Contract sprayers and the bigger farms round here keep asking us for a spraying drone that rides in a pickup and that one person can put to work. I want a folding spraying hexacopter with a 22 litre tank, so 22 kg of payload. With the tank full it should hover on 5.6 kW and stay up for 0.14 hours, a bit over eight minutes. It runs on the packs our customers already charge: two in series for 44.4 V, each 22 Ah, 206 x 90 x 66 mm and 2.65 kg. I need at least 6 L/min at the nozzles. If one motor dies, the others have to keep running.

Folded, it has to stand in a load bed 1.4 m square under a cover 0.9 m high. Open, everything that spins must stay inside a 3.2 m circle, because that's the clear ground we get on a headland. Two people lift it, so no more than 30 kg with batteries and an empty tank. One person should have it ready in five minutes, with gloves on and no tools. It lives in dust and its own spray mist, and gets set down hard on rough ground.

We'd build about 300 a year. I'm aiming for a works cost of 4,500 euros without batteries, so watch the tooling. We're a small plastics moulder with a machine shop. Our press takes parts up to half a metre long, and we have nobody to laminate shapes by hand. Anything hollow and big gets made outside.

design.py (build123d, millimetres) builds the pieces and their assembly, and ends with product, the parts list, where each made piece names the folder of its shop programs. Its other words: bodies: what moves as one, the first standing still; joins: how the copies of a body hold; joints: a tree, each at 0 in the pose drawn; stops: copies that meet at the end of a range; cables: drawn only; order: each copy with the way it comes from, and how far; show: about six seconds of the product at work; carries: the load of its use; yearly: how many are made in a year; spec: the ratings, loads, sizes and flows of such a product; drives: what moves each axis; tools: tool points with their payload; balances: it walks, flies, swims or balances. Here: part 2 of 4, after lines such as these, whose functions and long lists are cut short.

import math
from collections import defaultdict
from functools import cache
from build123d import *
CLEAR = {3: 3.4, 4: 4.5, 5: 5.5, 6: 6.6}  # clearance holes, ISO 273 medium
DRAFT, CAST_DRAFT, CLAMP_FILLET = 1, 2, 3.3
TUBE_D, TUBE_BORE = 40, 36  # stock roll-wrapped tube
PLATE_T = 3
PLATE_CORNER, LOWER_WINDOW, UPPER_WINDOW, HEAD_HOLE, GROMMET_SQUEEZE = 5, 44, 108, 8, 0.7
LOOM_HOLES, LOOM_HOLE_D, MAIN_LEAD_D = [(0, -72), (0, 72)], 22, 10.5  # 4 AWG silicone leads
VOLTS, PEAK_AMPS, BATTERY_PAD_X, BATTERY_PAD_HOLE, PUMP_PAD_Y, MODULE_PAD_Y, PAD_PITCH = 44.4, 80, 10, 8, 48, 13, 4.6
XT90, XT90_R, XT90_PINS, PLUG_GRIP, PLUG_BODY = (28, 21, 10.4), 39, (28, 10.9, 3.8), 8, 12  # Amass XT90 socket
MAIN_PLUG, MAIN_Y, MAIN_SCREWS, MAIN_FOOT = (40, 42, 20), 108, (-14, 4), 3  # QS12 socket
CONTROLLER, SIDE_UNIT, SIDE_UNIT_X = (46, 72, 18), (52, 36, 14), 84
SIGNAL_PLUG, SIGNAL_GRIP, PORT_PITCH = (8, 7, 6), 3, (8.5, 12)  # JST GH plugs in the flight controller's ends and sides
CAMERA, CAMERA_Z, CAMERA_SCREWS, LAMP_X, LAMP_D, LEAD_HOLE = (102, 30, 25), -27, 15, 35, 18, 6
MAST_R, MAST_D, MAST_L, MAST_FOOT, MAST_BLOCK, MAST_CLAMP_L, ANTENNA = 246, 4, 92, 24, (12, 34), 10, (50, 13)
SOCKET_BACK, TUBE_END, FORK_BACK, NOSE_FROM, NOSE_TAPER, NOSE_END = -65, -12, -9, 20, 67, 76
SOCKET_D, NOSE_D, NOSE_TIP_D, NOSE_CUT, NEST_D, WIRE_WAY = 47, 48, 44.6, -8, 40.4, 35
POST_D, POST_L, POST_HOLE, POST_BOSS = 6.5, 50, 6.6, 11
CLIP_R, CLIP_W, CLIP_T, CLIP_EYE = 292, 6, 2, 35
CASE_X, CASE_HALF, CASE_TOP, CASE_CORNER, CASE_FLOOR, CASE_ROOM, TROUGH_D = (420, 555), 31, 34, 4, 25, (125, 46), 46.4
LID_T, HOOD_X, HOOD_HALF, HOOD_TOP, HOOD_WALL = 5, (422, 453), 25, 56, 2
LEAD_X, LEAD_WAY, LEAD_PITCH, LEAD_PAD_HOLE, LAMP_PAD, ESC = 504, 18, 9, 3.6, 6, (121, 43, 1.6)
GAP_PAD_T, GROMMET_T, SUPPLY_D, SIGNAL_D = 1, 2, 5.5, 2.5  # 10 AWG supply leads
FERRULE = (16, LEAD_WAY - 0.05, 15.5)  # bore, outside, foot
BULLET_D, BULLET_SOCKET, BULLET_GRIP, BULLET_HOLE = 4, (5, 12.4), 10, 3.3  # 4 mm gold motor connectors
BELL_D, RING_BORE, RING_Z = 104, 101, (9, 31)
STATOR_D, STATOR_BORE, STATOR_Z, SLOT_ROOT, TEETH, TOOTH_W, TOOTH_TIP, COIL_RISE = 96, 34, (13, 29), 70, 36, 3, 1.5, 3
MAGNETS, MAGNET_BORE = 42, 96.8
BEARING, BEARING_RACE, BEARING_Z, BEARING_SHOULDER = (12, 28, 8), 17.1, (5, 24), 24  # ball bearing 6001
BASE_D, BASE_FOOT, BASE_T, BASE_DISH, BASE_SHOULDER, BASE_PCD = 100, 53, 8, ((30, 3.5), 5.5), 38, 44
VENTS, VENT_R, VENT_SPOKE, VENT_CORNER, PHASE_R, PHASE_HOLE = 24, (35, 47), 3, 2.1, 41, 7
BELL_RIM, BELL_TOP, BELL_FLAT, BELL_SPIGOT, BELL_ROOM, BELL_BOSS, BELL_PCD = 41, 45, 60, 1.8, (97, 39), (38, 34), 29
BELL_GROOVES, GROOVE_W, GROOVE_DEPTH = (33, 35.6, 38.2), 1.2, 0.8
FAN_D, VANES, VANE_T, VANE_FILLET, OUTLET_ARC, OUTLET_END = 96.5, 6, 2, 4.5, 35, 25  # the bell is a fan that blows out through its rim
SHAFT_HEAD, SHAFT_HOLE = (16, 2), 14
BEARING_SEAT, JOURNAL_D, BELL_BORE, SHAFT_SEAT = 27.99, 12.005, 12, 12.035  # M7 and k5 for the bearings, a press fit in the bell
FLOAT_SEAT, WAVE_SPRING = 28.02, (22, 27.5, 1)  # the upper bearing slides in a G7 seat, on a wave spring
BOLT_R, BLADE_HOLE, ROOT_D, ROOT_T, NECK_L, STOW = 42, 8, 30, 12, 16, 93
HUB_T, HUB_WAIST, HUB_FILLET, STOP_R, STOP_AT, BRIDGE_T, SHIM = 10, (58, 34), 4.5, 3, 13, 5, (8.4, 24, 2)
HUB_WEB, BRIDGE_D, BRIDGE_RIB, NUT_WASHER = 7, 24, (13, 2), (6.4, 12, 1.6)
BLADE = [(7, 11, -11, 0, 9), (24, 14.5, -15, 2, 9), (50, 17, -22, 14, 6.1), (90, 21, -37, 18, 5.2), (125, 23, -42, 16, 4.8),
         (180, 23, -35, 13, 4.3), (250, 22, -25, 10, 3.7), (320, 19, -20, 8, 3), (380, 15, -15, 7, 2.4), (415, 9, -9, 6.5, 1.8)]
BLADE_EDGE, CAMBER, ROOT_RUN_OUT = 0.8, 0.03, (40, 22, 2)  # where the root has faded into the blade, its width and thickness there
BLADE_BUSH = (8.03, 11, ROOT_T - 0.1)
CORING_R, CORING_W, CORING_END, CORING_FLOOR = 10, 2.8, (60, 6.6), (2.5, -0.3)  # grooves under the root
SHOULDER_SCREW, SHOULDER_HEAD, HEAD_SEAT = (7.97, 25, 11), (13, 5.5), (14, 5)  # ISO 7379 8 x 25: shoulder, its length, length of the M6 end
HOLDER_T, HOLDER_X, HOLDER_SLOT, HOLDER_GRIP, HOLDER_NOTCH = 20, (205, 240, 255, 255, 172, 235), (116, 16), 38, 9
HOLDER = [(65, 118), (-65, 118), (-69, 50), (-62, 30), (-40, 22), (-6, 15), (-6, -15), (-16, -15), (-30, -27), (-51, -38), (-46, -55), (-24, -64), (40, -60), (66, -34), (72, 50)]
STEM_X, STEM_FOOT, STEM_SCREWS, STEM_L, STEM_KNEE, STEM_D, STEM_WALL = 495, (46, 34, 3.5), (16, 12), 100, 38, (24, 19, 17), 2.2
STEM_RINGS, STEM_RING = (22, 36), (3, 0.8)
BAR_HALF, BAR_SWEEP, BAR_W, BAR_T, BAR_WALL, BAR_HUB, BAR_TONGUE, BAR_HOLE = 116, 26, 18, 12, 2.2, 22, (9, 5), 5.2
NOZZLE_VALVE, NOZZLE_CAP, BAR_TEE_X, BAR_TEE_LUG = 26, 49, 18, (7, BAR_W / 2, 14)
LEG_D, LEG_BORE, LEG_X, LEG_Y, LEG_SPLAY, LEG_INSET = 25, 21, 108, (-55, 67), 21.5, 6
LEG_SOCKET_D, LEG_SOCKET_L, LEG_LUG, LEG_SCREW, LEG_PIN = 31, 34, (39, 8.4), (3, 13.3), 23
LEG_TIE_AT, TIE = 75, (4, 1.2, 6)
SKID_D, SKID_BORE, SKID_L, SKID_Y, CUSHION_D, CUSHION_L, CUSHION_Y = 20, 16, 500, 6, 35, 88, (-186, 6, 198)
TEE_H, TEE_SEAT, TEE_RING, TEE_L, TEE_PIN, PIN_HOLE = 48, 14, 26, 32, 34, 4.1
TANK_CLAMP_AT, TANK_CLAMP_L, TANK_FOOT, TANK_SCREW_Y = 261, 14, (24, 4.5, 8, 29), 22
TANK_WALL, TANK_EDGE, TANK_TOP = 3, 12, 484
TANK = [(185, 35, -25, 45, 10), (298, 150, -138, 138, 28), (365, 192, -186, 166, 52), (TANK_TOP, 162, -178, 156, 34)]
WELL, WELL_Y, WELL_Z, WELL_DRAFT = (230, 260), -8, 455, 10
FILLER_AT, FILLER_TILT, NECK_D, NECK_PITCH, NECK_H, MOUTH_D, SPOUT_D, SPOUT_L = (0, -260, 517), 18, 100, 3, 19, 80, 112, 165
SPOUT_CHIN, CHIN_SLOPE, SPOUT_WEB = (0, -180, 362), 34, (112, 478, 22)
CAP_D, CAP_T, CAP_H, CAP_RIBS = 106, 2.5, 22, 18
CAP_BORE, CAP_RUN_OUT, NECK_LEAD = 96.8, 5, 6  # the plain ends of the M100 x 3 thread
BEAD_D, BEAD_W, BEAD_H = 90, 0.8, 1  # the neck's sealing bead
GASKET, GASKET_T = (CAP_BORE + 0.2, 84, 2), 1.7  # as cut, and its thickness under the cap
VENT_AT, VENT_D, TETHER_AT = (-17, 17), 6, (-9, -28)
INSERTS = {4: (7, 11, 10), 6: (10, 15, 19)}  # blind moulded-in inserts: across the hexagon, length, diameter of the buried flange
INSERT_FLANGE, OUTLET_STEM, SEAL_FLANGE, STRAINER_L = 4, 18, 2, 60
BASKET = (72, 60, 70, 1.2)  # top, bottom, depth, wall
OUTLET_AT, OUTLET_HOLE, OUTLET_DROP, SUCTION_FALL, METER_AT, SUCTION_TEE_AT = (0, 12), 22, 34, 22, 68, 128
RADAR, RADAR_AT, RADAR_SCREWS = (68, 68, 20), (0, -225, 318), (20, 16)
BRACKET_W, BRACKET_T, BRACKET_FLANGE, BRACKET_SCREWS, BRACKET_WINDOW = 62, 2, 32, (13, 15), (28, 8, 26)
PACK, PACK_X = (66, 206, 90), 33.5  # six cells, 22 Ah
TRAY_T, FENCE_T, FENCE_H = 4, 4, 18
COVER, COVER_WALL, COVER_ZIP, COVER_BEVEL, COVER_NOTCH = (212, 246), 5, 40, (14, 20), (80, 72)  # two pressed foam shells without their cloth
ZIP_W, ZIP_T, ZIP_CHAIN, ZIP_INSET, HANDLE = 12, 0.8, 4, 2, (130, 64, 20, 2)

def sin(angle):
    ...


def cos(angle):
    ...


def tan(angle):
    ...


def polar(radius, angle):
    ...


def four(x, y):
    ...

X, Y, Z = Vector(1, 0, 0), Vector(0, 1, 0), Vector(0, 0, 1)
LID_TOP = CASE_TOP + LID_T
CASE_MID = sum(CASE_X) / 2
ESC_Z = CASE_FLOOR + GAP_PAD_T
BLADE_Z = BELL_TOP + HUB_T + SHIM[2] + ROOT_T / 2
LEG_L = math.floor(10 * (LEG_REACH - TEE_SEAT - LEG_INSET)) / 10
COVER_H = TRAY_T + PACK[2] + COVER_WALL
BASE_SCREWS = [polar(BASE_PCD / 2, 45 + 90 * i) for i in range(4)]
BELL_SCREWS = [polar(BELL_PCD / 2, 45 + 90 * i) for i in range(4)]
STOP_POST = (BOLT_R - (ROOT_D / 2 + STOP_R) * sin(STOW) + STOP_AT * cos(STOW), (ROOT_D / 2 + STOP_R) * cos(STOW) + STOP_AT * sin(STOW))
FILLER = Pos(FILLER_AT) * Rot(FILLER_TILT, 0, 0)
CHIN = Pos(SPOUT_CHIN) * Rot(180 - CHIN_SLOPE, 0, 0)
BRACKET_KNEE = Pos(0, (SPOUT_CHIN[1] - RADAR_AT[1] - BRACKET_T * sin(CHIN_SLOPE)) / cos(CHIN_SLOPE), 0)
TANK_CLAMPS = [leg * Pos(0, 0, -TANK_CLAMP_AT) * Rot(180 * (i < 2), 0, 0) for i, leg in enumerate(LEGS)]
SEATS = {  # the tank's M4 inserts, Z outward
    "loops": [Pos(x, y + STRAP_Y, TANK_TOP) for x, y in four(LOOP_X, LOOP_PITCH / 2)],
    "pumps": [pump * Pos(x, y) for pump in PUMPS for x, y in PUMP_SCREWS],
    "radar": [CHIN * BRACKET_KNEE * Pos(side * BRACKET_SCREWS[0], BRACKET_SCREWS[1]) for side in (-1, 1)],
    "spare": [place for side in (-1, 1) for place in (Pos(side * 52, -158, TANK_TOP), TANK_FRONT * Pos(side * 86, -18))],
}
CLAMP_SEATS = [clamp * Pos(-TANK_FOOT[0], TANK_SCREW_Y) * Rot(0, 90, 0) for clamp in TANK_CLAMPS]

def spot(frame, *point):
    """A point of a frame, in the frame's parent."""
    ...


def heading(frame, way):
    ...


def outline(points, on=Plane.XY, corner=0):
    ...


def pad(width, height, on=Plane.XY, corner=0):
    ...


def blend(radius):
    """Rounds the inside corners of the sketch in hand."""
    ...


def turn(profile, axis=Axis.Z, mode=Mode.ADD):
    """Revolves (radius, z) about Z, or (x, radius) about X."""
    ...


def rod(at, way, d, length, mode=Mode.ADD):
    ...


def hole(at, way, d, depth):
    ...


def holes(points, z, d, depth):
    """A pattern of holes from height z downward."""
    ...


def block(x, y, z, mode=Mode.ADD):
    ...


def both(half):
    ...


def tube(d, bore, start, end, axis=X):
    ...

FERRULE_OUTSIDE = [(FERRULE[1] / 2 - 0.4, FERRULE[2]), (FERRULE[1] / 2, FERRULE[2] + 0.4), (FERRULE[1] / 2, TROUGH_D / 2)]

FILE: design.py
def make_lead_ferrule():
    """A hollow dowel through clamp and tube: it sets the rotor upright and guards the leads"""
    bore, _, foot = FERRULE
    with BuildPart() as ferrule:
        turn([*FERRULE_OUTSIDE, (bore / 2, TROUGH_D / 2), (bore / 2, foot)])
    return ferrule.part


def gap_pad_plan():
    with BuildSketch() as plan:
        RectangleRounded(ESC[0] + 1, ESC[1] + 1, 1)
        with Locations((LEAD_X - CASE_MID, 0)):
            Circle(LEAD_WAY / 2 + 0.5, mode=Mode.SUBTRACT)
    return plan.sketch


def make_gap_pad():
    """Insulates the board and leads its heat into the case"""
    with BuildPart() as sheet:
        extrude(gap_pad_plan(), GAP_PAD_T)
    return sheet.part


BASE_TOP = BEARING_Z[1] + BEARING[2]
BASE_UNDER = [(BASE_FOOT / 2, 0), BASE_DISH[0], (BASE_D / 2, BASE_DISH[1]), (BASE_D / 2, BASE_T)]
BASE_OVER = [(BASE_SHOULDER / 2, BASE_T), (BASE_SHOULDER / 2, STATOR_Z[0]), (STATOR_BORE / 2 - 0.02, STATOR_Z[0]), (STATOR_BORE / 2 - 0.02, BASE_TOP - 0.5), (STATOR_BORE / 2 - 0.5, BASE_TOP)]
SPRING_FLOOR = BEARING_Z[1] - WAVE_SPRING[2]
UPPER_SEAT = [(FLOAT_SEAT / 2 + 0.5, BASE_TOP), (FLOAT_SEAT / 2, BASE_TOP - 0.5), (FLOAT_SEAT / 2, SPRING_FLOOR), (BEARING_SHOULDER / 2, SPRING_FLOOR)]


def vent():
    """One of the windows between the base's spokes."""
    corners = [(r, side * (r * tan(180 / VENTS) - VENT_SPOKE / 2)) for r, side in ((VENT_R[0], -1), (VENT_R[1], -1), (VENT_R[1], 1), (VENT_R[0], 1))]
    return outline(corners, corner=VENT_CORNER)


def make_motor_base():
    seat, shoulder, lower = BEARING_SEAT / 2, BEARING_SHOULDER / 2, BEARING_Z[0] + BEARING[2]
    with BuildPart() as base:
        turn([*BASE_UNDER, *BASE_OVER, *UPPER_SEAT, (shoulder, lower), (seat, lower), (seat, 0.5), (seat + 0.5, 0)])
        window = vent()
        with BuildSketch():
            with PolarLocations(0, VENTS):
                add(window)
        extrude(amount=BASE_T, mode=Mode.SUBTRACT)
        holes(BASE_SCREWS, BASE_T, 4, BASE_T)
    return base.part


def make_stator_core():
    tip = STATOR_D / 2 - TOOTH_TIP
    with BuildPart() as core:
        with BuildSketch(Plane.XY.offset(STATOR_Z[0])):
            Circle(STATOR_D / 2)
            Circle(tip, mode=Mode.SUBTRACT)
            with PolarLocations(tip, TEETH, 180 / TEETH):
                Rectangle(4 * TOOTH_TIP, 1.6, mode=Mode.SUBTRACT)
            with PolarLocations(SLOT_ROOT / 2 - 1, TEETH):
                Rectangle(tip - SLOT_ROOT / 2 + 1.5, TOOTH_W, align=(Align.MIN, Align.CENTER))
            Circle(SLOT_ROOT / 2)
            Circle(STATOR_BORE / 2, mode=Mode.SUBTRACT)
            with PolarLocations((STATOR_BORE + SLOT_ROOT) / 4 - 0.5, 12):
                Circle(5.5, mode=Mode.SUBTRACT)
        extrude(amount=STATOR_Z[1] - STATOR_Z[0])
    return core.part


def make_stator_winding():
    inner, outer, low, high = SLOT_ROOT / 2 + 0.3, STATOR_D / 2 - TOOTH_TIP - 0.5, STATOR_Z[0] - COIL_RISE, STATOR_Z[1] + COIL_RISE
    with BuildPart() as coil:
        extrude(outline([(r, side * (r * tan(180 / TEETH) - 0.5)) for r, side in ((inner, -1), (outer, -1), (outer, 1), (inner, 1))], Plane.XY.offset(low)), high - low)
        block((0, STATOR_D), both(TOOTH_W / 2 + 0.1), (STATOR_Z[0] - 0.1, STATOR_Z[1] + 0.1), Mode.SUBTRACT)
    with BuildPart() as winding:
        turn([(inner - 1.5, low + 0.5), (PHASE_R + 1.5, low + 0.5), (PHASE_R + 1.5, low + 2), (inner - 1.5, low + 2)])
        with PolarLocations(0, TEETH):
            add(coil.part)
    return winding.part


BULLET_TOP = ESC_Z + ESC[2] + BULLET_SOCKET[1] - LID_TOP


def make_phase_pin():
    with BuildPart() as pin:
        tip, top = BULLET_TOP - BULLET_GRIP, STATOR_Z[0] - COIL_RISE
        turn([(0, tip), (BULLET_D / 2 - 0.8, tip), (BULLET_D / 2, tip + 1.5), (BULLET_D / 2, top), (0, top)])
    return pin.part


def make_phase_socket():
    with BuildPart() as socket:
        rod((0, 0, 0), Z, *BULLET_SOCKET)
        rod((0, 0, 0), -Z, BULLET_HOLE - 0.1, ESC[2] - 0.1)
        holes([(0, 0)], BULLET_SOCKET[1], BULLET_D - 0.03, BULLET_GRIP + 1)
    return socket.part


def make_flux_ring():
    with BuildPart() as ring:
        tube(BELL_D, RING_BORE, *RING_Z, Z)
    return ring.part


def make_magnet_set():
    with BuildPart() as magnets:
        with BuildSketch(Plane.XY.offset(STATOR_Z[0])):
            Circle(RING_BORE / 2 - 0.03)
            Circle(MAGNET_BORE / 2, mode=Mode.SUBTRACT)
            with PolarLocations(RING_BORE / 2 - 0.5, MAGNETS):
                Rectangle(3, 1.2, align=(Align.MAX, Align.CENTER), mode=Mode.SUBTRACT)
        extrude(amount=STATOR_Z[1] - STATOR_Z[0])
    return magnets.part


BELL_FOOT = RING_Z[1] - BELL_SPIGOT
BELL_OUTSIDE = [(RING_BORE / 2 - 0.4, BELL_FOOT), (RING_BORE / 2 - 0.02, BELL_FOOT + 0.4), (RING_BORE / 2 - 0.02, RING_Z[1]), (BELL_D / 2, RING_Z[1]),
                (BELL_D / 2, BELL_RIM - 1), (BELL_D / 2 - 1, BELL_RIM), (BELL_FLAT / 2, BELL_TOP)]


def fan_pocket():
    """The room between two vanes."""
    with BuildSketch() as pocket:
        Circle(FAN_D / 2)
        Circle(BELL_BOSS[0] / 2, mode=Mode.SUBTRACT)
        with Locations((VANE_T / 2 / sin(180 / VANES), 0)):
            Polygon((0, 0), polar(BELL_D, -180 / VANES), polar(BELL_D, 180 / VANES), align=None, mode=Mode.INTERSECT)
        fillet(pocket.vertices(), VANE_FILLET)
    return pocket.sketch


OUTLET_R = (FAN_D + OUTLET_END) / 2 - 0.75


def make_motor_bell():
    pocket = fan_pocket()
    with BuildSketch() as groove:
        Circle(BELL_D)
        Circle(BELL_D / 2 - GROOVE_DEPTH, mode=Mode.SUBTRACT)
        with PolarLocations(0, VANES):
            SlotArc(Edge.make_circle(OUTLET_R, start_angle=-OUTLET_ARC / 2, end_angle=OUTLET_ARC / 2), OUTLET_END)
    with BuildPart() as bell:
        turn([*BELL_OUTSIDE, (BELL_BORE / 2, BELL_TOP), (BELL_BORE / 2, BASE_TOP), (BEARING_RACE / 2, BASE_TOP), (BEARING_RACE / 2, BELL_BOSS[1]),
              (BELL_ROOM[0] / 2, BELL_BOSS[1]), (BELL_ROOM[0] / 2, BELL_FOOT)])
        with BuildSketch(Plane.XY.offset(BELL_BOSS[1])):
            with PolarLocations(0, VANES):
                add(pocket)
        extrude(amount=BELL_ROOM[1] - BELL_BOSS[1], mode=Mode.SUBTRACT)
        for z in BELL_GROOVES:
            extrude(Pos(0, 0, z - GROOVE_W / 2) * groove.sketch, GROOVE_W, dir=Z, mode=Mode.SUBTRACT)
        holes(BELL_SCREWS, BELL_TOP, 4, BELL_TOP - BELL_BOSS[1])
    return bell.part


SHAFT_FOOT = BEARING_Z[0] + 0.1  # short of the bearing's face, so that the washer bears on the inner ring
SHAFT = [(JOURNAL_D / 2 - 0.5, SHAFT_FOOT), (JOURNAL_D / 2, SHAFT_FOOT + 0.5), (JOURNAL_D / 2, BASE_TOP), (SHAFT_SEAT / 2, BASE_TOP + 1), (SHAFT_SEAT / 2, BELL_TOP),
         (SHAFT_HEAD[0] / 2, BELL_TOP), (SHAFT_HEAD[0] / 2, BELL_TOP + SHAFT_HEAD[1])]


def make_motor_shaft():
    with BuildPart() as shaft:
        turn([(0, SHAFT_FOOT), *SHAFT, (0, SHAFT[-1][1])])
        hole((0, 0, SHAFT_FOOT), Z, 5, SHAFT_HOLE)
    return shaft.part


SPACER, SPACER_Z = (BEARING[0] + 0.1, 16), (BEARING_Z[0] + BEARING[2], BEARING_Z[1])


def make_bearing_spacer():
    """Lets the shaft's screw clamp both inner rings without loading the balls"""
    with BuildPart() as spacer:
        tube(SPACER[1], SPACER[0], *SPACER_Z, Z)
    return spacer.part


def hub_plan():
    with BuildSketch() as plan:
        SlotCenterToCenter(2 * BOLT_R, BRIDGE_D)
        RectangleRounded(*HUB_WAIST, 4)
        blend(HUB_FILLET)
    return plan.sketch


def stop_posts():
    with BuildSketch(Plane.XY.offset(HUB_T)) as posts:
        with Locations(*[(x, 0) for x in both(STOP_POST[0])]):
            SlotCenterToCenter(2 * STOP_POST[1], 2 * STOP_R, rotation=90)
    return posts.sketch


POST_H = ROOT_T + 2 * SHIM[2] - 0.05  # the bridge seats on the posts once the washers grip the blades
HUB_GAP = STOP_POST[0] - STOP_R - 1


def make_blade_hub():
    with BuildPart() as hub:
        extrude(hub_plan(), HUB_T)
        extrude(stop_posts(), POST_H)
        block(both(HUB_GAP), both(HUB_WAIST[1]), (HUB_WEB, HUB_T), Mode.SUBTRACT)
        holes([(0, 0)], HUB_T, SHAFT_HEAD[0] + 0.05, HUB_T)
        holes(BELL_SCREWS, HUB_T, CLEAR[4], HUB_T)
        with Locations(*[Pos(x, 0) * Rot(180, 0, 0) for x in both(BOLT_R)]):
            CounterBoreHole(BLADE_HOLE / 2, HEAD_SEAT[0] / 2, HEAD_SEAT[1], HUB_T)
    return hub.part


def make_blade_bridge():
    with BuildPart() as bridge:
        for width, height in ((BRIDGE_D, BRIDGE_T - BRIDGE_RIB[1]), (BRIDGE_RIB[0], BRIDGE_T)):
            with BuildSketch():
                SlotCenterToCenter(2 * BOLT_R, width)
            extrude(amount=height)
        holes([(x, 0) for x in both(BOLT_R)], BRIDGE_T, BLADE_HOLE, BRIDGE_T)
    return bridge.part


def aerofoil(span, lead, trail, pitch, thick, side):
    """The upper (side 1) or lower (-1) face of a blade section, or its camber line (0), from the leading edge back."""
    points = []
    for t in (0, 0.04, 0.14, 0.3, 0.5, 0.75, 1):
        y = lead + (trail - lead) * t
        middle = y * tan(pitch) + 4 * t * (1 - t) * CAMBER * (lead - trail) * min(pitch / 6, 1)
        points.append(Vector(span, y, middle + side * (BLADE_EDGE + (thick - BLADE_EDGE) * 2.6 * math.sqrt(t) * (1 - t)) / 2))
    return points


@cache
def blade_cores():
    """A horseshoe and a middle groove core the root out from below, into ribs that run along the pull."""
    (end, spread), under = CORING_END, Plane.XY.offset(-ROOT_T / 2 - 1)
    with BuildPart() as cores:
        with BuildSketch(under):
            for side, mode in ((1, Mode.ADD), (-1, Mode.SUBTRACT)):
                r, tip = (size + side * CORING_W / 2 for size in (CORING_R, spread))
                with BuildLine():
                    bow = CenterArc((0, 0), r, 90, 180)
                    Polyline(bow @ 1, (end, -tip), (end, tip), bow @ 0)
                make_face(mode=mode)
            add(outline([(CORING_R - 1.5, -1.3 * CORING_W), (end, -0.5 * CORING_W), (end, 0.5 * CORING_W), (CORING_R - 1.5, 1.3 * CORING_W)]))
        extrude(amount=CORING_FLOOR[0] - under.origin.Z, taper=DRAFT)
        roof = [(NECK_L - 2, CORING_FLOOR[0] + 0.1), (end - 13, CORING_FLOOR[1]), (end + 1, -ROOT_T / 3), (end + 1, ROOT_T), (NECK_L - 2, ROOT_T)]
        extrude(outline(roof, Plane.XZ), ROOT_D, both=True, mode=Mode.SUBTRACT)
    return cores.part


@cache
def make_blade_ccw():
    with BuildPart() as blade:
        sections = []
        for station in BLADE:
            top, under = aerofoil(*station, 1), aerofoil(*station, -1)
            sections.append(Wire([Edge.make_spline(top), Edge.make_line(top[-1], under[-1]), Edge.make_spline(under[::-1]), Edge.make_line(under[0], top[0])]))
        end, width, thickness = ROOT_RUN_OUT
        plan, side = ([(x, -y / 2) for x, y in half] + [(x, y / 2) for x, y in half[::-1]]
                      for half in ([(0, ROOT_D), (NECK_L, ROOT_D), (end, width)], [(-ROOT_D, ROOT_T), (NECK_L - 2, ROOT_T), (end + 1, thickness)]))
        with BuildSketch() as root:
            Circle(ROOT_D / 2)
            add(outline(plan))
        for way in (1, -1):
            extrude(root.sketch, way * ROOT_T, taper=DRAFT)
        extrude(outline(side, Plane.XZ), ROOT_D, both=True, mode=Mode.INTERSECT)
        add(Solid.make_loft(sections))
        add(blade_cores(), mode=Mode.SUBTRACT)
        holes([(0, 0)], ROOT_T / 2, BLADE_BUSH[1] - 0.04, ROOT_T)
    return blade.part


def make_blade_cw():
    with BuildPart() as blade:
        add(mirror(make_blade_ccw(), Plane.XZ, mode=Mode.PRIVATE))
    return blade.part


def holder_plan():
    with BuildSketch() as plan:
        Polygon(*HOLDER, align=None)
        fillet([v for v in plan.vertices() if math.hypot(v.X, v.Y) > TUBE_D], 8)
        Circle(HOLDER_GRIP / 2, mode=Mode.SUBTRACT)
        with PolarLocations(HOLDER_GRIP / 2 + 2, 5, -100, 250):
            Circle(HOLDER_NOTCH / 2, mode=Mode.SUBTRACT)
        with Locations((0, LID_TOP + BLADE_Z)):
            RectangleRounded(*HOLDER_SLOT, 5, mode=Mode.SUBTRACT)
    return plan.sketch


def make_blade_holder():
    with BuildPart() as holder:
        extrude(holder_plan(), HOLDER_T)
    return holder.part


# Nozzle bars

STEM_NUT = STEM_L - 3  # the floor that the swivel's nut bears on


@cache
def stem_core():
    upper, lower, tip = (d / 2 - STEM_WALL for d in STEM_D)
    with BuildPart() as core:
        turn([(0, 0), (upper + 0.6, 0), (upper, STEM_KNEE - 1), (lower + 0.3, STEM_KNEE + 4), (tip, STEM_NUT - 5), (0, STEM_NUT - 5)])
        with BuildSketch(Plane.XY.offset(STEM_NUT - 5)):
            RegularPolygon(4.2, 6, major_radius=False)
        extrude(amount=5, taper=DRAFT)
    return core.part


def make_nozzle_stem():
    foot, (upper, lower, tip) = STEM_FOOT[2], (d / 2 for d in STEM_D)
    with BuildPart() as stem:
        extrude(pad(*STEM_FOOT[:2], Plane.XY.offset(foot), 5), -foot, taper=DRAFT)
        turn([(0, 0), (upper + 0.6, 0), (upper, STEM_KNEE), (lower + 0.3, STEM_KNEE + 5), (tip, STEM_L), (0, STEM_L)])
        for z in STEM_RINGS:
            width, crest = STEM_RING[0], upper + 0.3 + STEM_RING[1]
            turn([(0, z - width / 2), (crest - 1, z - width / 2), (crest, z - width / 4), (crest, z + width / 4), (crest - 1, z + width / 2), (0, z + width / 2)])
        add(stem_core(), mode=Mode.SUBTRACT)
        holes([(0, 0)], STEM_L, CLEAR[5], STEM_L)
        holes(four(*STEM_SCREWS), foot, CLEAR[3], foot)
    return stem.part


BAR_EYE = (BAR_HALF, BAR_W / 2 + BAR_SWEEP)
BAR_RAKE = math.degrees(math.atan2(BAR_SWEEP, BAR_HALF - BAR_HUB / 2))


def bar_plan():
    """The bar lies in XY with the stem's axis along Y."""
    end = BAR_HALF - BAR_TONGUE[0] - 3
    edge = [(BAR_HUB / 2, 0), (end, (end - BAR_HUB / 2) * tan(BAR_RAKE))]
    wing = edge + [(x, y + BAR_W) for x, y in edge[::-1]]
    return outline(wing + [(-x, y) for x, y in wing[::-1]])


@cache
def bar_pockets():
    with BuildPart() as pockets:
        with BuildSketch(Plane.XY.offset(-BAR_T / 2)):
            add(bar_plan())
            offset(amount=-BAR_WALL, kind=Kind.INTERSECTION)
            Rectangle(BAR_HOLE + 2 * BAR_WALL, 4 * BAR_W, mode=Mode.SUBTRACT)
            with Locations(BAR_TEE_LUG[:2]):
                Circle(3.2, mode=Mode.SUBTRACT)
        extrude(amount=BAR_T - BAR_WALL, taper=DRAFT)
    return pockets.part


@cache
def swivel_hole():
    return Solid.make_cone(BAR_HOLE / 2, BAR_HOLE / 2 + 80 * tan(DRAFT / 2), 80, Plane((0, 0, 0), z_dir=Y))

def make_nozzle_bar():
    with BuildPart() as bar:
        extrude(bar_plan(), BAR_T / 2, both=True, taper=DRAFT)
        with BuildSketch():
            for side in (1, -1):
                with Locations(Pos(side * BAR_EYE[0], BAR_EYE[1]) * Rot(0, 0, side * BAR_RAKE) * Pos(-side * 7, 0)):
                    SlotCenterToCenter(14, 2 * BAR_TONGUE[0] - 4)
        extrude(amount=BAR_TONGUE[1] / 2, both=True)
        add([*bar_pockets().solids(), swivel_hole()], mode=Mode.SUBTRACT)
        holes([(x, BAR_EYE[1]) for x in both(BAR_EYE[0])], BAR_T, CLEAR[4], 2 * BAR_T)
        holes([BAR_TEE_LUG[:2]], BAR_T, 2.4, 2 * BAR_T)
    return bar.part


# Landing gear

LEG_PINS = (LEG_PIN - LEG_INSET, LEG_L - TEE_PIN + TEE_SEAT)  # from the leg's top


def make_leg():
    with BuildPart() as leg:
        tube(LEG_D, LEG_BORE, -LEG_L, 0, Z)
        for z in LEG_PINS:
            hole((-LEG_D, 0, -z), X, PIN_HOLE, 2 * LEG_D)
    return leg.part


CUSHION_BORE = SKID_D - 1
SKID_PINS = [y - SKID_Y for y in LEG_Y]


def make_skid():
    with BuildPart() as skid:
        tube(SKID_D, SKID_BORE, *both(SKID_L / 2), Y)
        for y in SKID_PINS:
            hole((-SKID_D, y, 0), X, PIN_HOLE, 2 * SKID_D)
    return skid.part


def make_skid_cushion():
    with BuildPart() as cushion:
        tube(CUSHION_D, CUSHION_BORE, *both(CUSHION_L / 2), Y)
    return cushion.part


def leg_socket_section():
    with BuildSketch() as section:
        Circle(LEG_SOCKET_D / 2)
        with Locations(*[(0, y) for y in both(LEG_SCREW[1])]):
            RectangleRounded(*LEG_LUG, 3)
        Rectangle(LEG_SOCKET_D, 9)
        Circle(LEG_D / 2 + 0.05, mode=Mode.SUBTRACT)
    return section.sketch


LEG_TAPS = [Rot(0, LEG_SPLAY, 0) * Pos(LEG_SCREW[0] + x, y) for x, y in four(LEG_SCREW[1], LEG_SCREW[1])]
LEG_TAP_DEPTH = 12.5


def make_leg_socket():
    with BuildPart() as socket:
        extrude(leg_socket_section(), LEG_SOCKET_L, both=True)
        split(bisect_by=Plane(LEG_TAPS[0]), keep=Keep.BOTTOM)
        for tap in LEG_TAPS:
            hole(spot(tap), heading(tap, -Z), 4, LEG_TAP_DEPTH + 2)
        hole((-LEG_D, 0, -LEG_PIN), X, PIN_HOLE, 2 * LEG_D)
    return socket.part


TEE_BOSS = LEG_SOCKET_D / 2 + 0.5


@cache
def tee_leg_core():
    """The leg's seat, and the pocket under it."""
    leg, length = LEG_D / 2 + 0.05, TEE_H + 20 - TEE_SEAT
    with BuildPart() as core:
        add(Solid.make_cone(LEG_BORE / 2, LEG_BORE / 2 + TEE_SEAT * tan(DRAFT), TEE_SEAT))
        hole((0, -TEE_L, 0), Y, TEE_RING, 2 * TEE_L)
        add(Solid.make_cone(leg, leg + length * tan(DRAFT / 2), length, Plane.XY.offset(TEE_SEAT)))
    return core.part


def tee_skid_core(way):
    skid, length = SKID_D / 2 + 0.05, TEE_L / 2 + 20
    return Solid.make_cone(skid, skid + length * tan(DRAFT / 2), length, Plane((0, 0, 0), z_dir=way))


def tee_moulding():
    wall = LEG_SOCKET_D / 2
    with BuildPart() as tee:
        turn([(0, 0), (TEE_RING / 2 - 1, 0), (wall, TEE_SEAT - 2), (wall, TEE_H - 0.6), (wall - 0.6, TEE_H), (0, TEE_H)])
        rod((0, -TEE_L / 2, 0), Y, TEE_RING, TEE_L)
        for z in (0, TEE_PIN):
            for way in (X, -X):
                add(Solid.make_cone(5.6, 5, TEE_BOSS, Plane((0, 0, z), z_dir=way)))
        for core in (tee_leg_core(), tee_skid_core(Y), tee_skid_core(-Y)):
            add(core, mode=Mode.SUBTRACT)
    return tee.part


def make_skid_tee():
    with BuildPart() as tee:
        add(tee_moulding())
        for z in (0, TEE_PIN):
            hole((-LEG_D, 0, z), X, PIN_HOLE, 2 * LEG_D)
    return tee.part


TANK_EAR = (LEG_SOCKET_D / 2 + 4, 4.5, 1.6, 3.5)  # the pinch screws' place, an ear's thickness, half the slit, half their pitch


def tank_clamp_section():
    (reach, ear, slit, _), (stand, foot, short, long) = TANK_EAR, TANK_FOOT
    with BuildSketch() as section:
        Circle(LEG_SOCKET_D / 2)
        Rectangle(reach + 4, 2 * (ear + slit), align=(Align.MIN, Align.CENTER))
        Polygon((0, -short), (0, short), (foot - stand, short), (foot - stand, long), (-stand, long), (-stand, -short), align=None)
        blend(CLAMP_FILLET)
        Circle(LEG_D / 2, mode=Mode.SUBTRACT)
        Rectangle(reach + 5, 2 * slit, align=(Align.MIN, Align.CENTER), mode=Mode.SUBTRACT)
    return section.sketch


def make_tank_clamp():
    reach, ear, slit, pitch = TANK_EAR
    with BuildPart() as clamp:
        extrude(tank_clamp_section(), TANK_CLAMP_L / 2, both=True)
        hole((-TANK_FOOT[0], TANK_SCREW_Y, 0), X, CLEAR[6], TANK_FOOT[1])
        for z in both(pitch):
            hole((reach, 0, z), Y, CLEAR[3], ear + slit)
            hole((reach, 0, z), -Y, 3, ear + slit)
    return clamp.part


# Tank


def faceted(rings):
    """A solid with flat faces through rings of corners."""
    sides = [[a[i - 1], a[i], b[i], b[i - 1]] for a, b in zip(rings, rings[1:]) for i in range(len(a))]
    return Solid(Shell([Face(Wire.make_polygon(corners)) for corners in [rings[0][::-1], *sides, rings[-1]]])).fix()


def rounded(solid, radius, wall):
    """The solid with all edges rounded and its faces moved in by wall."""
    return solid.offset_3d([], -radius, kind=Kind.INTERSECTION).offset_3d([], radius - wall, kind=Kind.ARC)


def spout(wall):
    neck, flare = NECK_D / 2 - wall, SPOUT_D / 2 - wall
    with BuildPart() as part:
        turn([(0, -NECK_H - wall), (neck, -NECK_H - wall), (flare, -SPOUT_L), (0, -SPOUT_L)])
        split(bisect_by=Plane(FILLER.inverse() * CHIN).offset(-wall - 2), keep=Keep.BOTTOM)
        fillet(part.edges().filter_by(GeomType.ELLIPSE), TANK_EDGE - wall)
        fillet(part.edges().sort_by(Axis.Z)[-1], 6 - wall)
    return FILLER * part.part


def spout_web(wall):
    """The flared block between spout and tank; its underside is the chin."""
    (width, top, flare), front, back = SPOUT_WEB, FILLER_AT[1] + 15, TANK[2][2] + 30

    def corner(side, y, z):
        return side * (width / 2 + (y - TANK[3][2]) * tan(flare) + (top - z) * tan(2)), y, z

    plan = ((1, back), (-1, back), (-1, front), (1, front))
    return rounded(faceted([[corner(side, y, SPOUT_CHIN[2] + (SPOUT_CHIN[1] - y) * tan(CHIN_SLOPE)) for side, y in plan], [corner(side, y, top) for side, y in plan]]), TANK_EDGE, wall)


def leg_groove(wall):
    floor, flank, shift = -TANK_FOOT[0] - wall, 30, wall * tan(30)
    near, far = -TANK_FOOT[2] - 5 - shift, TANK_FOOT[3] + 1 + shift
    with BuildPart() as groove:
        extrude(outline([(floor, near), (floor + flank, near - flank * tan(30)), (floor + flank, far + flank * tan(30)), (floor, far)]), 130, both=True)
    return groove.part


@cache
def tank_skin(wall):
    levels = [[(x, y, z) for x, y in ((w, back - c), (w - c, back), (c - w, back), (-w, back - c), (-w, front + c), (c - w, front), (w - c, front), (w, front + c))]
              for z, w, front, back, c in TANK]
    lean = 60 * tan(WELL_DRAFT)
    well = faceted([[(x, y + WELL_Y, z) for x, y in four(WELL[0] / 2 + out, WELL[1] / 2 + out)] for z, out in ((WELL_Z, 0), (WELL_Z + 60, lean))])
    with BuildPart() as skin:
        add(rounded(faceted(levels), TANK_EDGE, wall))
        add(rounded(well, 8, -wall), mode=Mode.SUBTRACT)
        top = skin.faces().filter_by(Plane.XY).sort_by(Axis.Z)[-1]
        fillet(top.inner_wires()[0].edges(), 6 - wall)
        groove = leg_groove(wall)
        add([clamp * groove for clamp in TANK_CLAMPS], mode=Mode.SUBTRACT)
        add(spout_web(wall))
        add(spout(wall))
    return skin.part


INSERT_SEATS = {4: [seat for seats in SEATS.values() for seat in seats], 6: CLAMP_SEATS}
PORT_HOLES = [(Pos(*OUTLET_AT, TANK[0][0]) * Rot(180, 0, 0), OUTLET_HOLE), (FILLER * Pos(0, 0, -NECK_H), MOUTH_D)]


@cache
def insert_body(d):
    outside, length, flange = INSERTS[d]
    with BuildPart() as body:
        rod((0, 0, -length), Z, flange, INSERT_FLANGE)
        fillet(body.edges().filter_by(GeomType.CIRCLE), 0.45 * INSERT_FLANGE)
        extrude(hexagon(outside, -1), INSERT_FLANGE / 2 + 1 - length)
        rod((0, 0, 0), -Z, outside - 0.5, 1)
    return body.part


def insert_boss(d):
    """The wall, closed over an insert."""
    outside, length, flange = INSERTS[d]
    neck, root = 1.1 * outside + 2 * TANK_WALL, 2
    with BuildPart() as boss:
        with BuildSketch(Plane.XZ):
            with Locations((0, 1 - TANK_WALL)):
                Rectangle(neck + 2.1 * root, 0.9, align=(Align.CENTER, Align.MAX))
                Rectangle(neck, length - TANK_WALL, align=(Align.CENTER, Align.MAX))
            with Locations((0, INSERT_FLANGE / 2 - length)):
                RectangleRounded(flange + 2 * TANK_WALL, INSERT_FLANGE + 2 * TANK_WALL, 0.45 * INSERT_FLANGE + TANK_WALL)
            blend(root)
            split(bisect_by=Plane.YZ)
        revolve()
    return boss.part


def make_tank():
    with BuildPart() as tank:
        add(tank_skin(0))
        add(tank_skin(TANK_WALL), mode=Mode.SUBTRACT)
        add([Solid.make_cylinder(d / 2, TANK_WALL + 2, Plane(seat).offset(-TANK_WALL - 1)) for seat, d in PORT_HOLES], mode=Mode.SUBTRACT)
        for d, seats in INSERT_SEATS.items():
            boss = insert_boss(d)
            add([seat * boss for seat in seats])
            add([seat * insert_body(d) for seat in seats], mode=Mode.SUBTRACT)
    return tank.part


NECK_PILOT = (MOUTH_D / 2 - 0.2, -NECK_H - TANK_WALL)
BASKET_Z = 4 - NECK_H
NECK_OUTSIDE = [((BEAD_D + BEAD_W) / 2, 0), ((BEAD_D + BEAD_W + BEAD_H) / 2, -BEAD_H), (CAP_BORE / 2 - 1, -BEAD_H), (CAP_BORE / 2 - 0.5, -BEAD_H - 0.5),
                (CAP_BORE / 2 - 0.5, 2 - NECK_LEAD), (NECK_D / 2, -NECK_LEAD), (NECK_D / 2, -NECK_H)]
NECK_INSIDE = [((BEAD_D - BEAD_W) / 2, 0), ((BEAD_D - BEAD_W - BEAD_H) / 2, -BEAD_H), (MOUTH_D / 2 + 2, -BEAD_H), (MOUTH_D / 2 + 2, BASKET_Z),
               (MOUTH_D / 2 - 3, BASKET_Z), (MOUTH_D / 2 - 3, NECK_PILOT[1])]


def make_filler_neck():
    """The threaded ring that is spin-welded to the spout"""
    with BuildPart() as neck:
        turn([*NECK_OUTSIDE, (NECK_PILOT[0], -NECK_H), NECK_PILOT, *NECK_INSIDE[::-1]])
    return neck.part


CAP_TOP = GASKET_T + CAP_T
CAP_RIM = CAP_TOP - CAP_H


def cap_blank():
    outer = CAP_D / 2
    with BuildPart() as cap:
        turn([(0, CAP_RIM), (outer + 0.4, CAP_RIM), (outer, CAP_TOP), (outer - 1, CAP_TOP + 1), (outer - 5, CAP_TOP + 1), (outer - 6, CAP_TOP), (0, CAP_TOP)])
        with PolarLocations(outer - 1.1, CAP_RIBS):
            with Locations((0, 0, CAP_RIM)):
                add(scale(Solid.make_cone(3.8, 3.3, CAP_H - 4), (0.7, 1, 1), mode=Mode.PRIVATE))
        holes([VENT_AT, TETHER_AT], CAP_TOP, VENT_D, CAP_T)
    return cap.part


def make_filler_cap():
    with BuildPart() as cap:
        add(cap_blank())
        hole((0, 0, GASKET_T), -Z, CAP_BORE, CAP_H)
        hole((0, 0, GASKET_T - CAP_RUN_OUT), -Z, NECK_D, CAP_H)
    return cap.part


def make_cap_gasket():
    with BuildPart() as gasket:
        tube(*GASKET[:2], GASKET_T - GASKET[2], GASKET_T, Z)
    return gasket.part


def make_vent_plug():
    """A breather on a tether; each end has a barbed stud in the cap."""
    stud, strap = VENT_D / 2, 1.5
    with BuildPart() as plug:
        with BuildSketch():
            with Locations(VENT_AT, TETHER_AT):
                Circle(10.5)
            SlotArc(Edge.make_line(VENT_AT, TETHER_AT), 6)
        extrude(amount=strap)
        for at, top in ((VENT_AT, [(7.5, 0), (7, 9), (3, 10), (2.6, 15), (0, 15)]), (TETHER_AT, [(8, 0), (7.8, 3.5), (6.2, 3.5), (6, strap), (0, strap)])):
            with BuildPart(mode=Mode.PRIVATE) as button:
                turn([(0, -CAP_T - 2.5), (stud - 0.6, -CAP_T - 2.5), (stud + 0.7, -CAP_T - 0.4), (stud + 0.25, -CAP_T), (stud + 0.25, 0), *top])
            add(Pos(at) * button.part)
        holes([VENT_AT], 15, 2, 25)
    return plug.part


def case_shell(*steps):
    """A solid through the battery case's outline at each (height, inset)."""
    with BuildPart() as shell:
        loft([pad(COVER[0] - 2 * inset, COVER[1] - 2 * inset, Plane.XY.offset(z), 30 - inset) for z, inset in steps], ruled=True)
    return shell.part


TRAY_SIDE = [(0, 0), (COVER_ZIP - 8, 0.8), (COVER_ZIP - 7, ZIP_INSET), (COVER_ZIP, ZIP_INSET + 0.15)]


def make_battery_tray():
    """The case's lower shell, with a fence round the packs."""
    room = (2 * PACK_X + PACK[0], PACK[1])
    with BuildPart() as fence:
        extrude(pad(*(size + 2 * FENCE_T for size in room), Plane.XY.offset(TRAY_T), 6 + FENCE_T), FENCE_H, taper=DRAFT)
        extrude(pad(*room, Plane.XY.offset(TRAY_T), 6), FENCE_H, taper=-DRAFT, mode=Mode.SUBTRACT)
    with BuildPart() as tray:
        add(case_shell(*TRAY_SIDE))
        add(case_shell((TRAY_T, COVER_WALL + 1.5), (COVER_ZIP, COVER_WALL + 1)), mode=Mode.SUBTRACT)
        add(fence.part)
    return tray.part


def cover_skin():
    with BuildPart() as skin:
        add(case_shell((COVER_ZIP, ZIP_INSET), (COVER_ZIP + 7, ZIP_INSET + 0.15), (COVER_ZIP + 9, 4), (COVER_H - COVER_BEVEL[1], 5), (COVER_H, 5 + COVER_BEVEL[0])))
        fillet(skin.edges().group_by(Axis.Z)[-1], 10)
    return skin.part


def make_battery_cover():
    half, height, wall = COVER_NOTCH[0] / 2, COVER_NOTCH[1], COVER_WALL
    with BuildPart() as cover:
        add(cover_skin())
        add(case_shell((COVER_ZIP, wall + 3), (COVER_H - COVER_BEVEL[1] - wall / 3, wall + 5), (COVER_H - wall, wall / 2 + 5 + COVER_BEVEL[0])), mode=Mode.SUBTRACT)
        extrude(outline([(-half - 4, 0), (half + 4, 0), (half, height), (-half, height)], Plane.XZ), -COVER[1], mode=Mode.SUBTRACT)
    return cover.part


BRACKET_L = spot(CHIN * BRACKET_KNEE, 0, 0, BRACKET_T).Z - RADAR_AT[2] + RADAR_SCREWS[1] + 8
BRACKET_BEND = 90 - CHIN_SLOPE
BRACKET_HOLES = [(x, y + RADAR_SCREWS[1] + 8 - BRACKET_L) for x, y in four(*RADAR_SCREWS)]


def bracket_window():
    width, below, height = BRACKET_WINDOW
    return pad(width, height, Plane((0, -below - height / 2, 0)), 3)


def make_radar_bracket():
    """The upright lies in XY with its face to the radar on top; the origin is the corner of its two faces' planes."""
    t, lean = BRACKET_T, BRACKET_BEND
    shift = t * tan(lean / 2)
    tip = Vector(BRACKET_FLANGE * cos(lean), BRACKET_FLANGE * sin(lean))
    back = Vector(t * sin(lean), -t * cos(lean))
    with BuildPart() as bracket:
        with BuildSketch(Plane.YZ) as side:
            Polygon((-BRACKET_L, 0), (-BRACKET_L, -t), (shift, -t), tip + back, tip, (0, 0), align=None)
            fillet(side.vertices().sort_by_distance((0, 0, 0))[0], t)
            fillet(side.vertices().sort_by_distance((shift, -t, 0))[0], 2 * t)
        extrude(amount=BRACKET_W / 2, both=True)
        holes(BRACKET_HOLES, 0, CLEAR[3], t)
        extrude(bracket_window(), -t, mode=Mode.SUBTRACT)
        for x in both(BRACKET_SCREWS[0]):
            hole((x, BRACKET_SCREWS[1] * cos(lean), BRACKET_SCREWS[1] * sin(lean)), (0, sin(lean), -cos(lean)), CLEAR[4], t)
    return bracket.part


# Bought parts

HEADS = {"ISO4762": {3: (5.5, 3), 4: (7, 4), 5: (8.5, 5), 6: (10, 6)}, "ISO7380": {3: (5.7, 1.65), 4: (7.6, 2.2), 5: (9.5, 2.75), 6: (10.5, 3.3)},
         "ISO10642": {4: (8.96, 2.48), 6: (13.44, 3.72)}, "TAPPING": {2.9: (5.5, 2.4), 3.5: (6.6, 2.9)}}
NUTS = {3: (5.5, 2.4, 4), 4: (7, 3.2, 5), 5: (8, 4.7, 6.2), 6: (10, 5.2, 7)}  # ISO 10511: across flats, hexagon, height


def hexagon(across, z):
    with BuildSketch(Plane.XY.offset(z)) as sketch:
        RegularPolygon(across / 2, 6, major_radius=False)
    return sketch.sketch


def dome_head(head, height):
    return [(head / 2, 0), (head / 2, 0.15 * height), (0.45 * head, 0.4 * height), (0.21 * head, height), (0, height)]


@cache
def make_screw(standard, d, length):
    head, height = HEADS[standard][d]
    shank = [(0, -length), (0.38 * d, -length), (d / 2, 0.12 * d - length)]
    top = {"ISO4762": [(d / 2, 0), (head / 2, 0), (head / 2, 0.9 * height), (0.45 * head, height), (0, height)],
           "ISO10642": [(d / 2, -height), (head / 2, 0), (0, 0)]}.get(standard, [(d / 2, 0), *dome_head(head, height)])
    with BuildPart() as screw:
        turn(shank + top)
        extrude(hexagon((0.8 if standard == "ISO4762" else 0.6) * d, top[-1][1]), -0.55 * height, mode=Mode.SUBTRACT)
    return screw.part


@cache
def make_lock_nut(d):
    across, flats, height = NUTS[d]
    with BuildPart() as nut:
        extrude(hexagon(across, 0), flats)
        rod((0, 0, 0), Z, 0.9 * across, height)
        hole((0, 0, 0), Z, d, height)
    return nut.part


@cache
def make_ring(bore, d, height):
    with BuildPart() as ring:
        tube(d, bore, 0, height, Z)
    return ring.part


def make_shoulder_screw():
    (d, shoulder, thread), (head, height) = SHOULDER_SCREW, SHOULDER_HEAD
    with BuildPart() as screw:
        turn([(0, -shoulder - thread), (2.3, -shoulder - thread), (3, 0.7 - shoulder - thread), (3, -shoulder), (d / 2 - 0.3, -shoulder), (d / 2, 0.3 - shoulder), (d / 2, 0),
              (head / 2, 0), (head / 2, height - 0.5), (head / 2 - 0.5, height), (0, height)])
        extrude(hexagon(4, height), -3, mode=Mode.SUBTRACT)
    return screw.part


def make_binding_post():
    with BuildPart() as post:
        turn([(0, -POST_L), (POST_D / 2, -POST_L), (POST_D / 2, 0), *dome_head(*HEADS["ISO7380"][5])])
        extrude(hexagon(3, HEADS["ISO7380"][5][1]), -1.5, mode=Mode.SUBTRACT)
        hole((0, 0, -POST_L), Z, 5, 14)
    return post.part


def make_standoff(length, stud):
    with BuildPart() as standoff:
        extrude(hexagon(5.5, 0), length)
        holes([(0, 0)], length, 3, 8)
        if stud:
            rod((0, 0, 0), -Z, 3, stud)
    return standoff.part


def make_insert(d):
    with BuildPart() as insert:
        add(insert_body(d))
        hole((0, 0, 0), -Z, d, INSERTS[d][1] - 1)
    return insert.part


def make_wave_spring():
    """Three waves, drawn 0.3 higher than the room that they have."""
    (bore, d, room), strip = WAVE_SPRING, 0.3
    rise = room + 0.3 - strip
    sections = [Rot(0, 0, a) * pad((d - bore) / 2, strip, Plane(((d + bore) / 4, 0, (strip + rise * (1 - cos(3 * a))) / 2), X, -Y)) for a in range(0, 121, 15)]
    with BuildPart() as spring:
        wave = loft(sections, mode=Mode.PRIVATE)
        with PolarLocations(0, 3):
            add(wave)
    return spring.part


def make_module(size, corner=3):
    """A cased unit that stands on z = 0."""
    with BuildPart() as module:
        extrude(pad(*size[:2], corner=corner), size[2])
        chamfer(module.edges().group_by(Axis.Z)[-1], min(1.5, corner / 2))
    return module.part


def make_power_socket(size=XT90):
    length, width, height = size
    with BuildPart() as socket:
        block(both(length / 2), both(width / 2), (0, height))
        extrude(plug_nose(size, length / 2), -PLUG_GRIP, mode=Mode.SUBTRACT)
    return socket.part


def plug_nose(size, x, tight=0):
    """The keyed section of a plug: two of its corners are cut off."""
    half, height = size[1] / 2 - 1 + tight, size[2] - 1
    return outline([(-half, 1), (half - 2, 1), (half, 3), (half, height - 2), (half - 2, height), (-half, height)], Plane.YZ.offset(x))


def make_battery_socket():
    length, width, height = MAIN_PLUG
    with BuildPart() as socket:
        add(make_power_socket(MAIN_PLUG))
        block(both(length / 2), both(width / 2), (-MAIN_FOOT, 0))
        holes([(x, 0) for x in MAIN_SCREWS], height, CLEAR[3], height + MAIN_FOOT)
    return socket.part


def port(side, place):
    """A socket in the flight controller's wall that looks toward an angle; X points out of it."""
    end = side % 180 != 0
    along = place * PORT_PITCH[not end]
    return Pos(along * end, along * (not end), CONTROLLER[2] / 2) * Rot(0, 0, side) * Pos(CONTROLLER[end] / 2, 0, 0)


PORTS = {"motor 1": port(0, 0), "motor 2": port(0, 2), "motor 3": port(180, 2), "motor 4": port(180, 0), "motor 5": port(180, -2), "motor 6": port(0, -2),
         "receiver": port(0, -1), "module": port(180, -1), "meter": port(270, -2), "front pump": port(270, -1), "radar": port(270, 0), "antenna": port(270, 1), "camera": port(270, 2),
         "rear pump": port(90, 0), "lamp": port(90, 2)}


def signal_nose(tight=0):
    return Pos(0, 0, -SIGNAL_PLUG[2] / 2) * plug_nose(SIGNAL_PLUG, 0, tight)


def make_flight_controller():
    nose = signal_nose()
    with BuildPart() as unit:
        add(make_module(CONTROLLER))
        for place in PORTS.values():
            extrude(place * nose, -SIGNAL_GRIP, mode=Mode.SUBTRACT)
    return unit.part


def make_signal_plug():
    length, width, height = SIGNAL_PLUG
    with BuildPart() as plug:
        block((0, length - SIGNAL_GRIP), both(width / 2), both(height / 2))
        extrude(signal_nose(0.02), 0.2 - SIGNAL_GRIP)
    return plug.part


SENSOR_PLUG = (10, 30)


def make_sensor_connector():
    d, length = SENSOR_PLUG
    with BuildPart() as connector:
        rod((0, 0, 0), Z, d - 2, length)
        rod((0, 0, length / 3), Z, d, length / 3)
    return connector.part


def make_power_plug(size=XT90):
    length, width, height = size
    with BuildPart() as plug:
        block((length / 2, length / 2 + PLUG_BODY), both(width / 2), (0, height))
        extrude(plug_nose(size, length / 2, 0.02), 0.5 - PLUG_GRIP)
    return plug.part


def stadium(width, height, z):
    with BuildSketch(Plane.XY.offset(z)) as sketch:
        SlotOverall(width, height)
    return sketch.sketch


def make_camera_housing():
    width, height, depth = CAMERA
    with BuildPart() as housing:
        extrude(stadium(width, height, 0), depth)
        fillet(housing.edges().group_by(Axis.Z)[-1], 2)
        extrude(outline([(-28, height / 2 - 3), (28, height / 2 - 3), (22, height / 2 + 4), (-22, height / 2 + 4)]), depth - 3)
        extrude(stadium(width - 8, height - 8, depth), -3, mode=Mode.SUBTRACT)
        holes([(x, 0) for x in both(CAMERA_SCREWS)], 8, 3, 8)
    return housing.part


def make_camera_window():
    width, height, depth = CAMERA
    with BuildPart() as window:
        extrude(stadium(width - 8, height - 8, depth - 3), 1.5)
    return window.part


def make_camera_lamp():
    with BuildPart() as lamp:
        turn([(0, 0), (LAMP_D / 2, 0), (LAMP_D / 2, 1.5), (LAMP_D / 2 - 3, 3), (0, 3)])
        with Locations(*[(x, y, 3) for x, y in four(2.2, 2.2)]):
            Box(3.6, 3.6, 1)
    return lamp.part


def make_camera_lens():
    with BuildPart() as lens:
        turn([(0, 0), (LAMP_D / 2, 0), (LAMP_D / 2, 10), (LAMP_D / 2 - 1.5, 11), (6, 11), (5, 9.5), (0, 10.5)])
    return lens.part


def make_antenna():
    radius, height = ANTENNA[0] / 2, ANTENNA[1]
    with BuildPart() as antenna:
        turn([(MAST_D / 2 + 0.05, -8), (3.5, -8), (8, 0), (radius - 2, 0), (radius, 2), (radius, height - 3), (radius - 3, height), (0, height), (0, 0), (MAST_D / 2 + 0.05, 0)])
    return antenna.part


def make_tube_clip():
    with BuildPart() as clip:
        with BuildSketch(Plane.YZ):
            Circle(TUBE_D / 2 + CLIP_T)
            Rectangle(8, CLIP_EYE, align=(Align.CENTER, Align.MAX))
            with Locations((0, -CLIP_EYE)):
                Circle(6.5)
                Circle(4.4, mode=Mode.SUBTRACT)
            Circle(TUBE_D / 2, mode=Mode.SUBTRACT)
        extrude(amount=CLIP_W)
    return clip.part


def make_plug(d, bore, proud):
    """A push-in end for a tube that ends at z = 0."""
    with BuildPart() as plug:
        turn([(0, -10), (bore / 2 - 0.5, -10), (bore / 2, -9), (bore / 2, 0), (d / 2, 0), (d / 2, proud * 0.6), (d / 2 - proud * 0.4, proud), (0, proud)])
    return plug.part


def make_lead_grommet():
    """Its sleeve lines the ferrule and ends beyond it"""
    sleeve = TROUGH_D / 2 - FERRULE[2] + 1
    with BuildPart() as grommet:
        rod((0, 0, 0), -Z, LEAD_WAY + 0.6, GROMMET_T)
        rod((0, 0, -GROMMET_T), -Z, FERRULE[0], sleeve)
        hole((0, 0, -GROMMET_T), -Z, LEAD_PITCH + SUPPLY_D + 0.1, sleeve)
        holes([(0, y) for y in both(LEAD_PITCH / 2)], 0, SUPPLY_D, GROMMET_T)
        holes([(0, 0), (LAMP_PAD, 0)], 0, SIGNAL_D, GROMMET_T)
    return grommet.part


def plate_grommet(d):
    """A flanged plug for a hole of the lower plate, put in from below."""
    turn([(0, -1.5), (d / 2 + 2, -1.5), (d / 2 + 2, 0), (d / 2 + GROMMET_SQUEEZE, 0), (d / 2 + GROMMET_SQUEEZE, PLATE_T), (0, PLATE_T)])


def make_supply_grommet():
    with BuildPart() as grommet:
        plate_grommet(LOWER_WINDOW)
        holes([(x, 0) for x in both(BATTERY_PAD_X)], PLATE_T, MAIN_LEAD_D, 2 * PLATE_T)
    return grommet.part


def make_loom_grommet(ways):
    with BuildPart() as grommet:
        plate_grommet(LOOM_HOLE_D)
        for x, y, d in ways:
            holes([(x, y)], PLATE_T, d, 2 * PLATE_T)
    return grommet.part


LOOM_Z = -9  # under the cross posts


def make_fold_grommet():
    """Shuts the inner tube round the leads; its slit is not drawn"""
    with BuildPart() as grommet:
        rod((TUBE_END, 0, 0), X, WIRE_WAY + 0.7, FORK_BACK - TUBE_END)
        for y, d in ((-LEAD_PITCH / 2, SUPPLY_D), (0, SIGNAL_D), (LEAD_PITCH / 2, SUPPLY_D)):
            hole((TUBE_END, y, LOOM_Z), X, d, FORK_BACK - TUBE_END)
    return grommet.part


def make_cable_tie(d):
    """Drawn tight round a tube along Z, with its head toward -X."""
    width, thickness, head = TIE
    with BuildPart() as tie:
        tube(d + 2 * thickness, d, 0, width, Z)
        block((-d / 2 - width, -d / 2 - thickness / 2), both(head / 2), (0, width))
    return tie.part


def make_phase_bush():
    """Seals the lid round a socket, and insulates the pin up to the winding."""
    pin, socket, seat, top = BULLET_D / 2, BULLET_SOCKET[0] / 2, PHASE_HOLE / 2, STATOR_Z[0] - COIL_RISE - 0.5
    with BuildPart() as bush:
        turn([(socket + 0.5, -LID_T), (seat + 0.2, -LID_T), (seat + 0.2, 0), (seat + 1, 0), (seat + 1, 1.5), (seat, 2), (seat, top), (pin, top),
              (pin, BULLET_TOP + 0.5), (socket, BULLET_TOP + 0.5), (socket, 1 - LID_T)])
    return bush.part


def push_fitting(d, ports):
    """Barrels that meet at the origin, each with a seat for a release collar. A port is (from, way, length)."""
    add(Solid.make_sphere(d / 2 + 1.5))
    for start, way, length in ports:
        rod(start, way, d + 4, length - 12)
        rod(Vector(start) + way * (length - 13), way, d + 7, 13)
    for start, way, length in ports:
        hole(start, way, d - 2, length)
        hole(Vector(start) + way * (length - 12), way, d, 12)
        hole(Vector(start) + way * (length - 3), way, d + 2, 3)


def make_collar(d):
    with BuildPart() as collar:
        turn([(d / 2, -3), (d / 2 + 1, -3), (d / 2 + 1, 0), (d / 2 + 3.5, 0), (d / 2 + 3.5, 2.5), (d / 2, 2.5)])
    return collar.part


SUCTION_D, DELIVERY_D, BRANCH_D = 10, 8, 6  # polyurethane hose
ORIGIN = Vector(0, 0, 0)
SUCTION_PORTS = [(ORIGIN, way, 27) for way in (X, -X, Z)]
SPLITTER_PORTS = [(ORIGIN, -Z, 26)] + [(Y * y, Z, 26) for y in both(8)]
BAR_TEE_PORTS = [(ORIGIN, way, 20) for way in (X, -X, -Y)]
BAR_TEE_AT = Vector(0, -2, BAR_TEE_X)


def make_suction_tee():
    with BuildPart() as tee:
        push_fitting(SUCTION_D, SUCTION_PORTS)
    return tee.part


def make_splitter():
    with BuildPart() as splitter:
        extrude(pad(DELIVERY_D + 5, 29, Plane.XY.offset(-6), 6), 8)
        push_fitting(DELIVERY_D, SPLITTER_PORTS)
        hole(Y * -8, Y, DELIVERY_D - 2, 16)
    return splitter.part


def make_bar_tee():
    x, y, height = BAR_TEE_LUG
    foot = Vector(x, y, BAR_T / 2) - BAR_TEE_AT
    with BuildPart() as tee:
        rod(foot, Z, 7, height)
        block((x - 3, x + 3), (0, foot.Y), (-3, 1))
        rod(-Y * 8, -Y, DELIVERY_D + 6, 12)
        push_fitting(BRANCH_D, BAR_TEE_PORTS)
        hole(-Y * 9, -Y, DELIVERY_D, 12)
        hole(foot, Z, 3.2, height)
    return tee.part


SUCTION_WAY = Vector(0, -cos(SUCTION_FALL), -sin(SUCTION_FALL))
OUTLET_PORT = (ORIGIN, SUCTION_WAY, 27)


SEAL_TOP = OUTLET_DROP + TANK_WALL + 3


def make_outlet_seal():
    bore, bush, foot, inside = OUTLET_STEM / 2 - 0.35, OUTLET_HOLE / 2, OUTLET_DROP - SEAL_FLANGE, OUTLET_DROP + TANK_WALL + 0.2
    with BuildPart() as seal:
        turn([(bore, foot), (bush + 3, foot), (bush + 3, OUTLET_DROP), (bush, OUTLET_DROP), (bush, inside), (bush + 0.8, inside), (bush - 0.5, SEAL_TOP), (bore, SEAL_TOP)])
    return seal.part


def make_tank_outlet():
    """Barbed stem, strainer and elbow; the origin is the elbow's corner. The 0.3 mm gauze in the strainer's windows is not drawn"""
    stem, foot, top = OUTLET_STEM / 2, OUTLET_DROP - SEAL_FLANGE, SEAL_TOP + STRAINER_L
    with BuildPart() as outlet:
        turn([(0, 0), (7, 0), (7, foot - 10), (16, foot - 8), (16, foot), (stem, foot), (stem, SEAL_TOP), (stem + 0.45, SEAL_TOP), (stem - 0.5, SEAL_TOP + 2), (stem - 1, top), (0, top)])
        push_fitting(SUCTION_D, [OUTLET_PORT])
        hole(ORIGIN, Z, SUCTION_D - 2, top - 2)
        hole(Z * (SEAL_TOP + 2), Z, OUTLET_STEM - 5, STRAINER_L - 4)
        for across in ((both(stem), both(4)), (both(4), both(stem))):
            for z in (SEAL_TOP + 3, SEAL_TOP + STRAINER_L / 2 + 1):
                block(*across, (z, z + STRAINER_L / 2 - 4), Mode.SUBTRACT)
    return outlet.part

def make_filler_basket():
    """Hangs on the neck's ledge. The gauze in its windows is not drawn"""
    top, bottom, depth, wall = BASKET
    with BuildPart() as basket:
        turn([(0, -depth), (bottom / 2, -depth), (top / 2, 0), (MOUTH_D / 2 + 1.5, 0), (MOUTH_D / 2 + 1.5, 2), (top / 2 - wall, 2), (bottom / 2 - wall, wall - depth), (0, wall - depth)])
        for angle in (0, 60, 120):
            with Locations(Rot(0, 0, angle) * Pos(0, 0, -depth / 2 - 3)):
                Box(2 * top, 0.4 * bottom, depth - 12, mode=Mode.SUBTRACT)
    return basket.part


METER_ENDS = (METER_AT - OUTLET_PORT[2] + 11, SUCTION_TEE_AT - METER_AT - SUCTION_PORTS[2][2] + 11)


def make_flow_meter():
    with BuildPart() as meter:
        rod(Z * METER_ENDS[0], -Z, SUCTION_D, sum(METER_ENDS))
        rod(Z * 24, -Z, 15, 44)
        rod((0, -11, 2), Y, 32, 24)
        rod((0, 13, 2), Y, 8, 8)
        hole(Z * METER_ENDS[0], -Z, SUCTION_D - 2, sum(METER_ENDS))
    return meter.part


PUMP_FOOT, PUMP_PORT, PUMP_END = 4, 32, 96
PUMP_PLUG = (11, 5, 22)
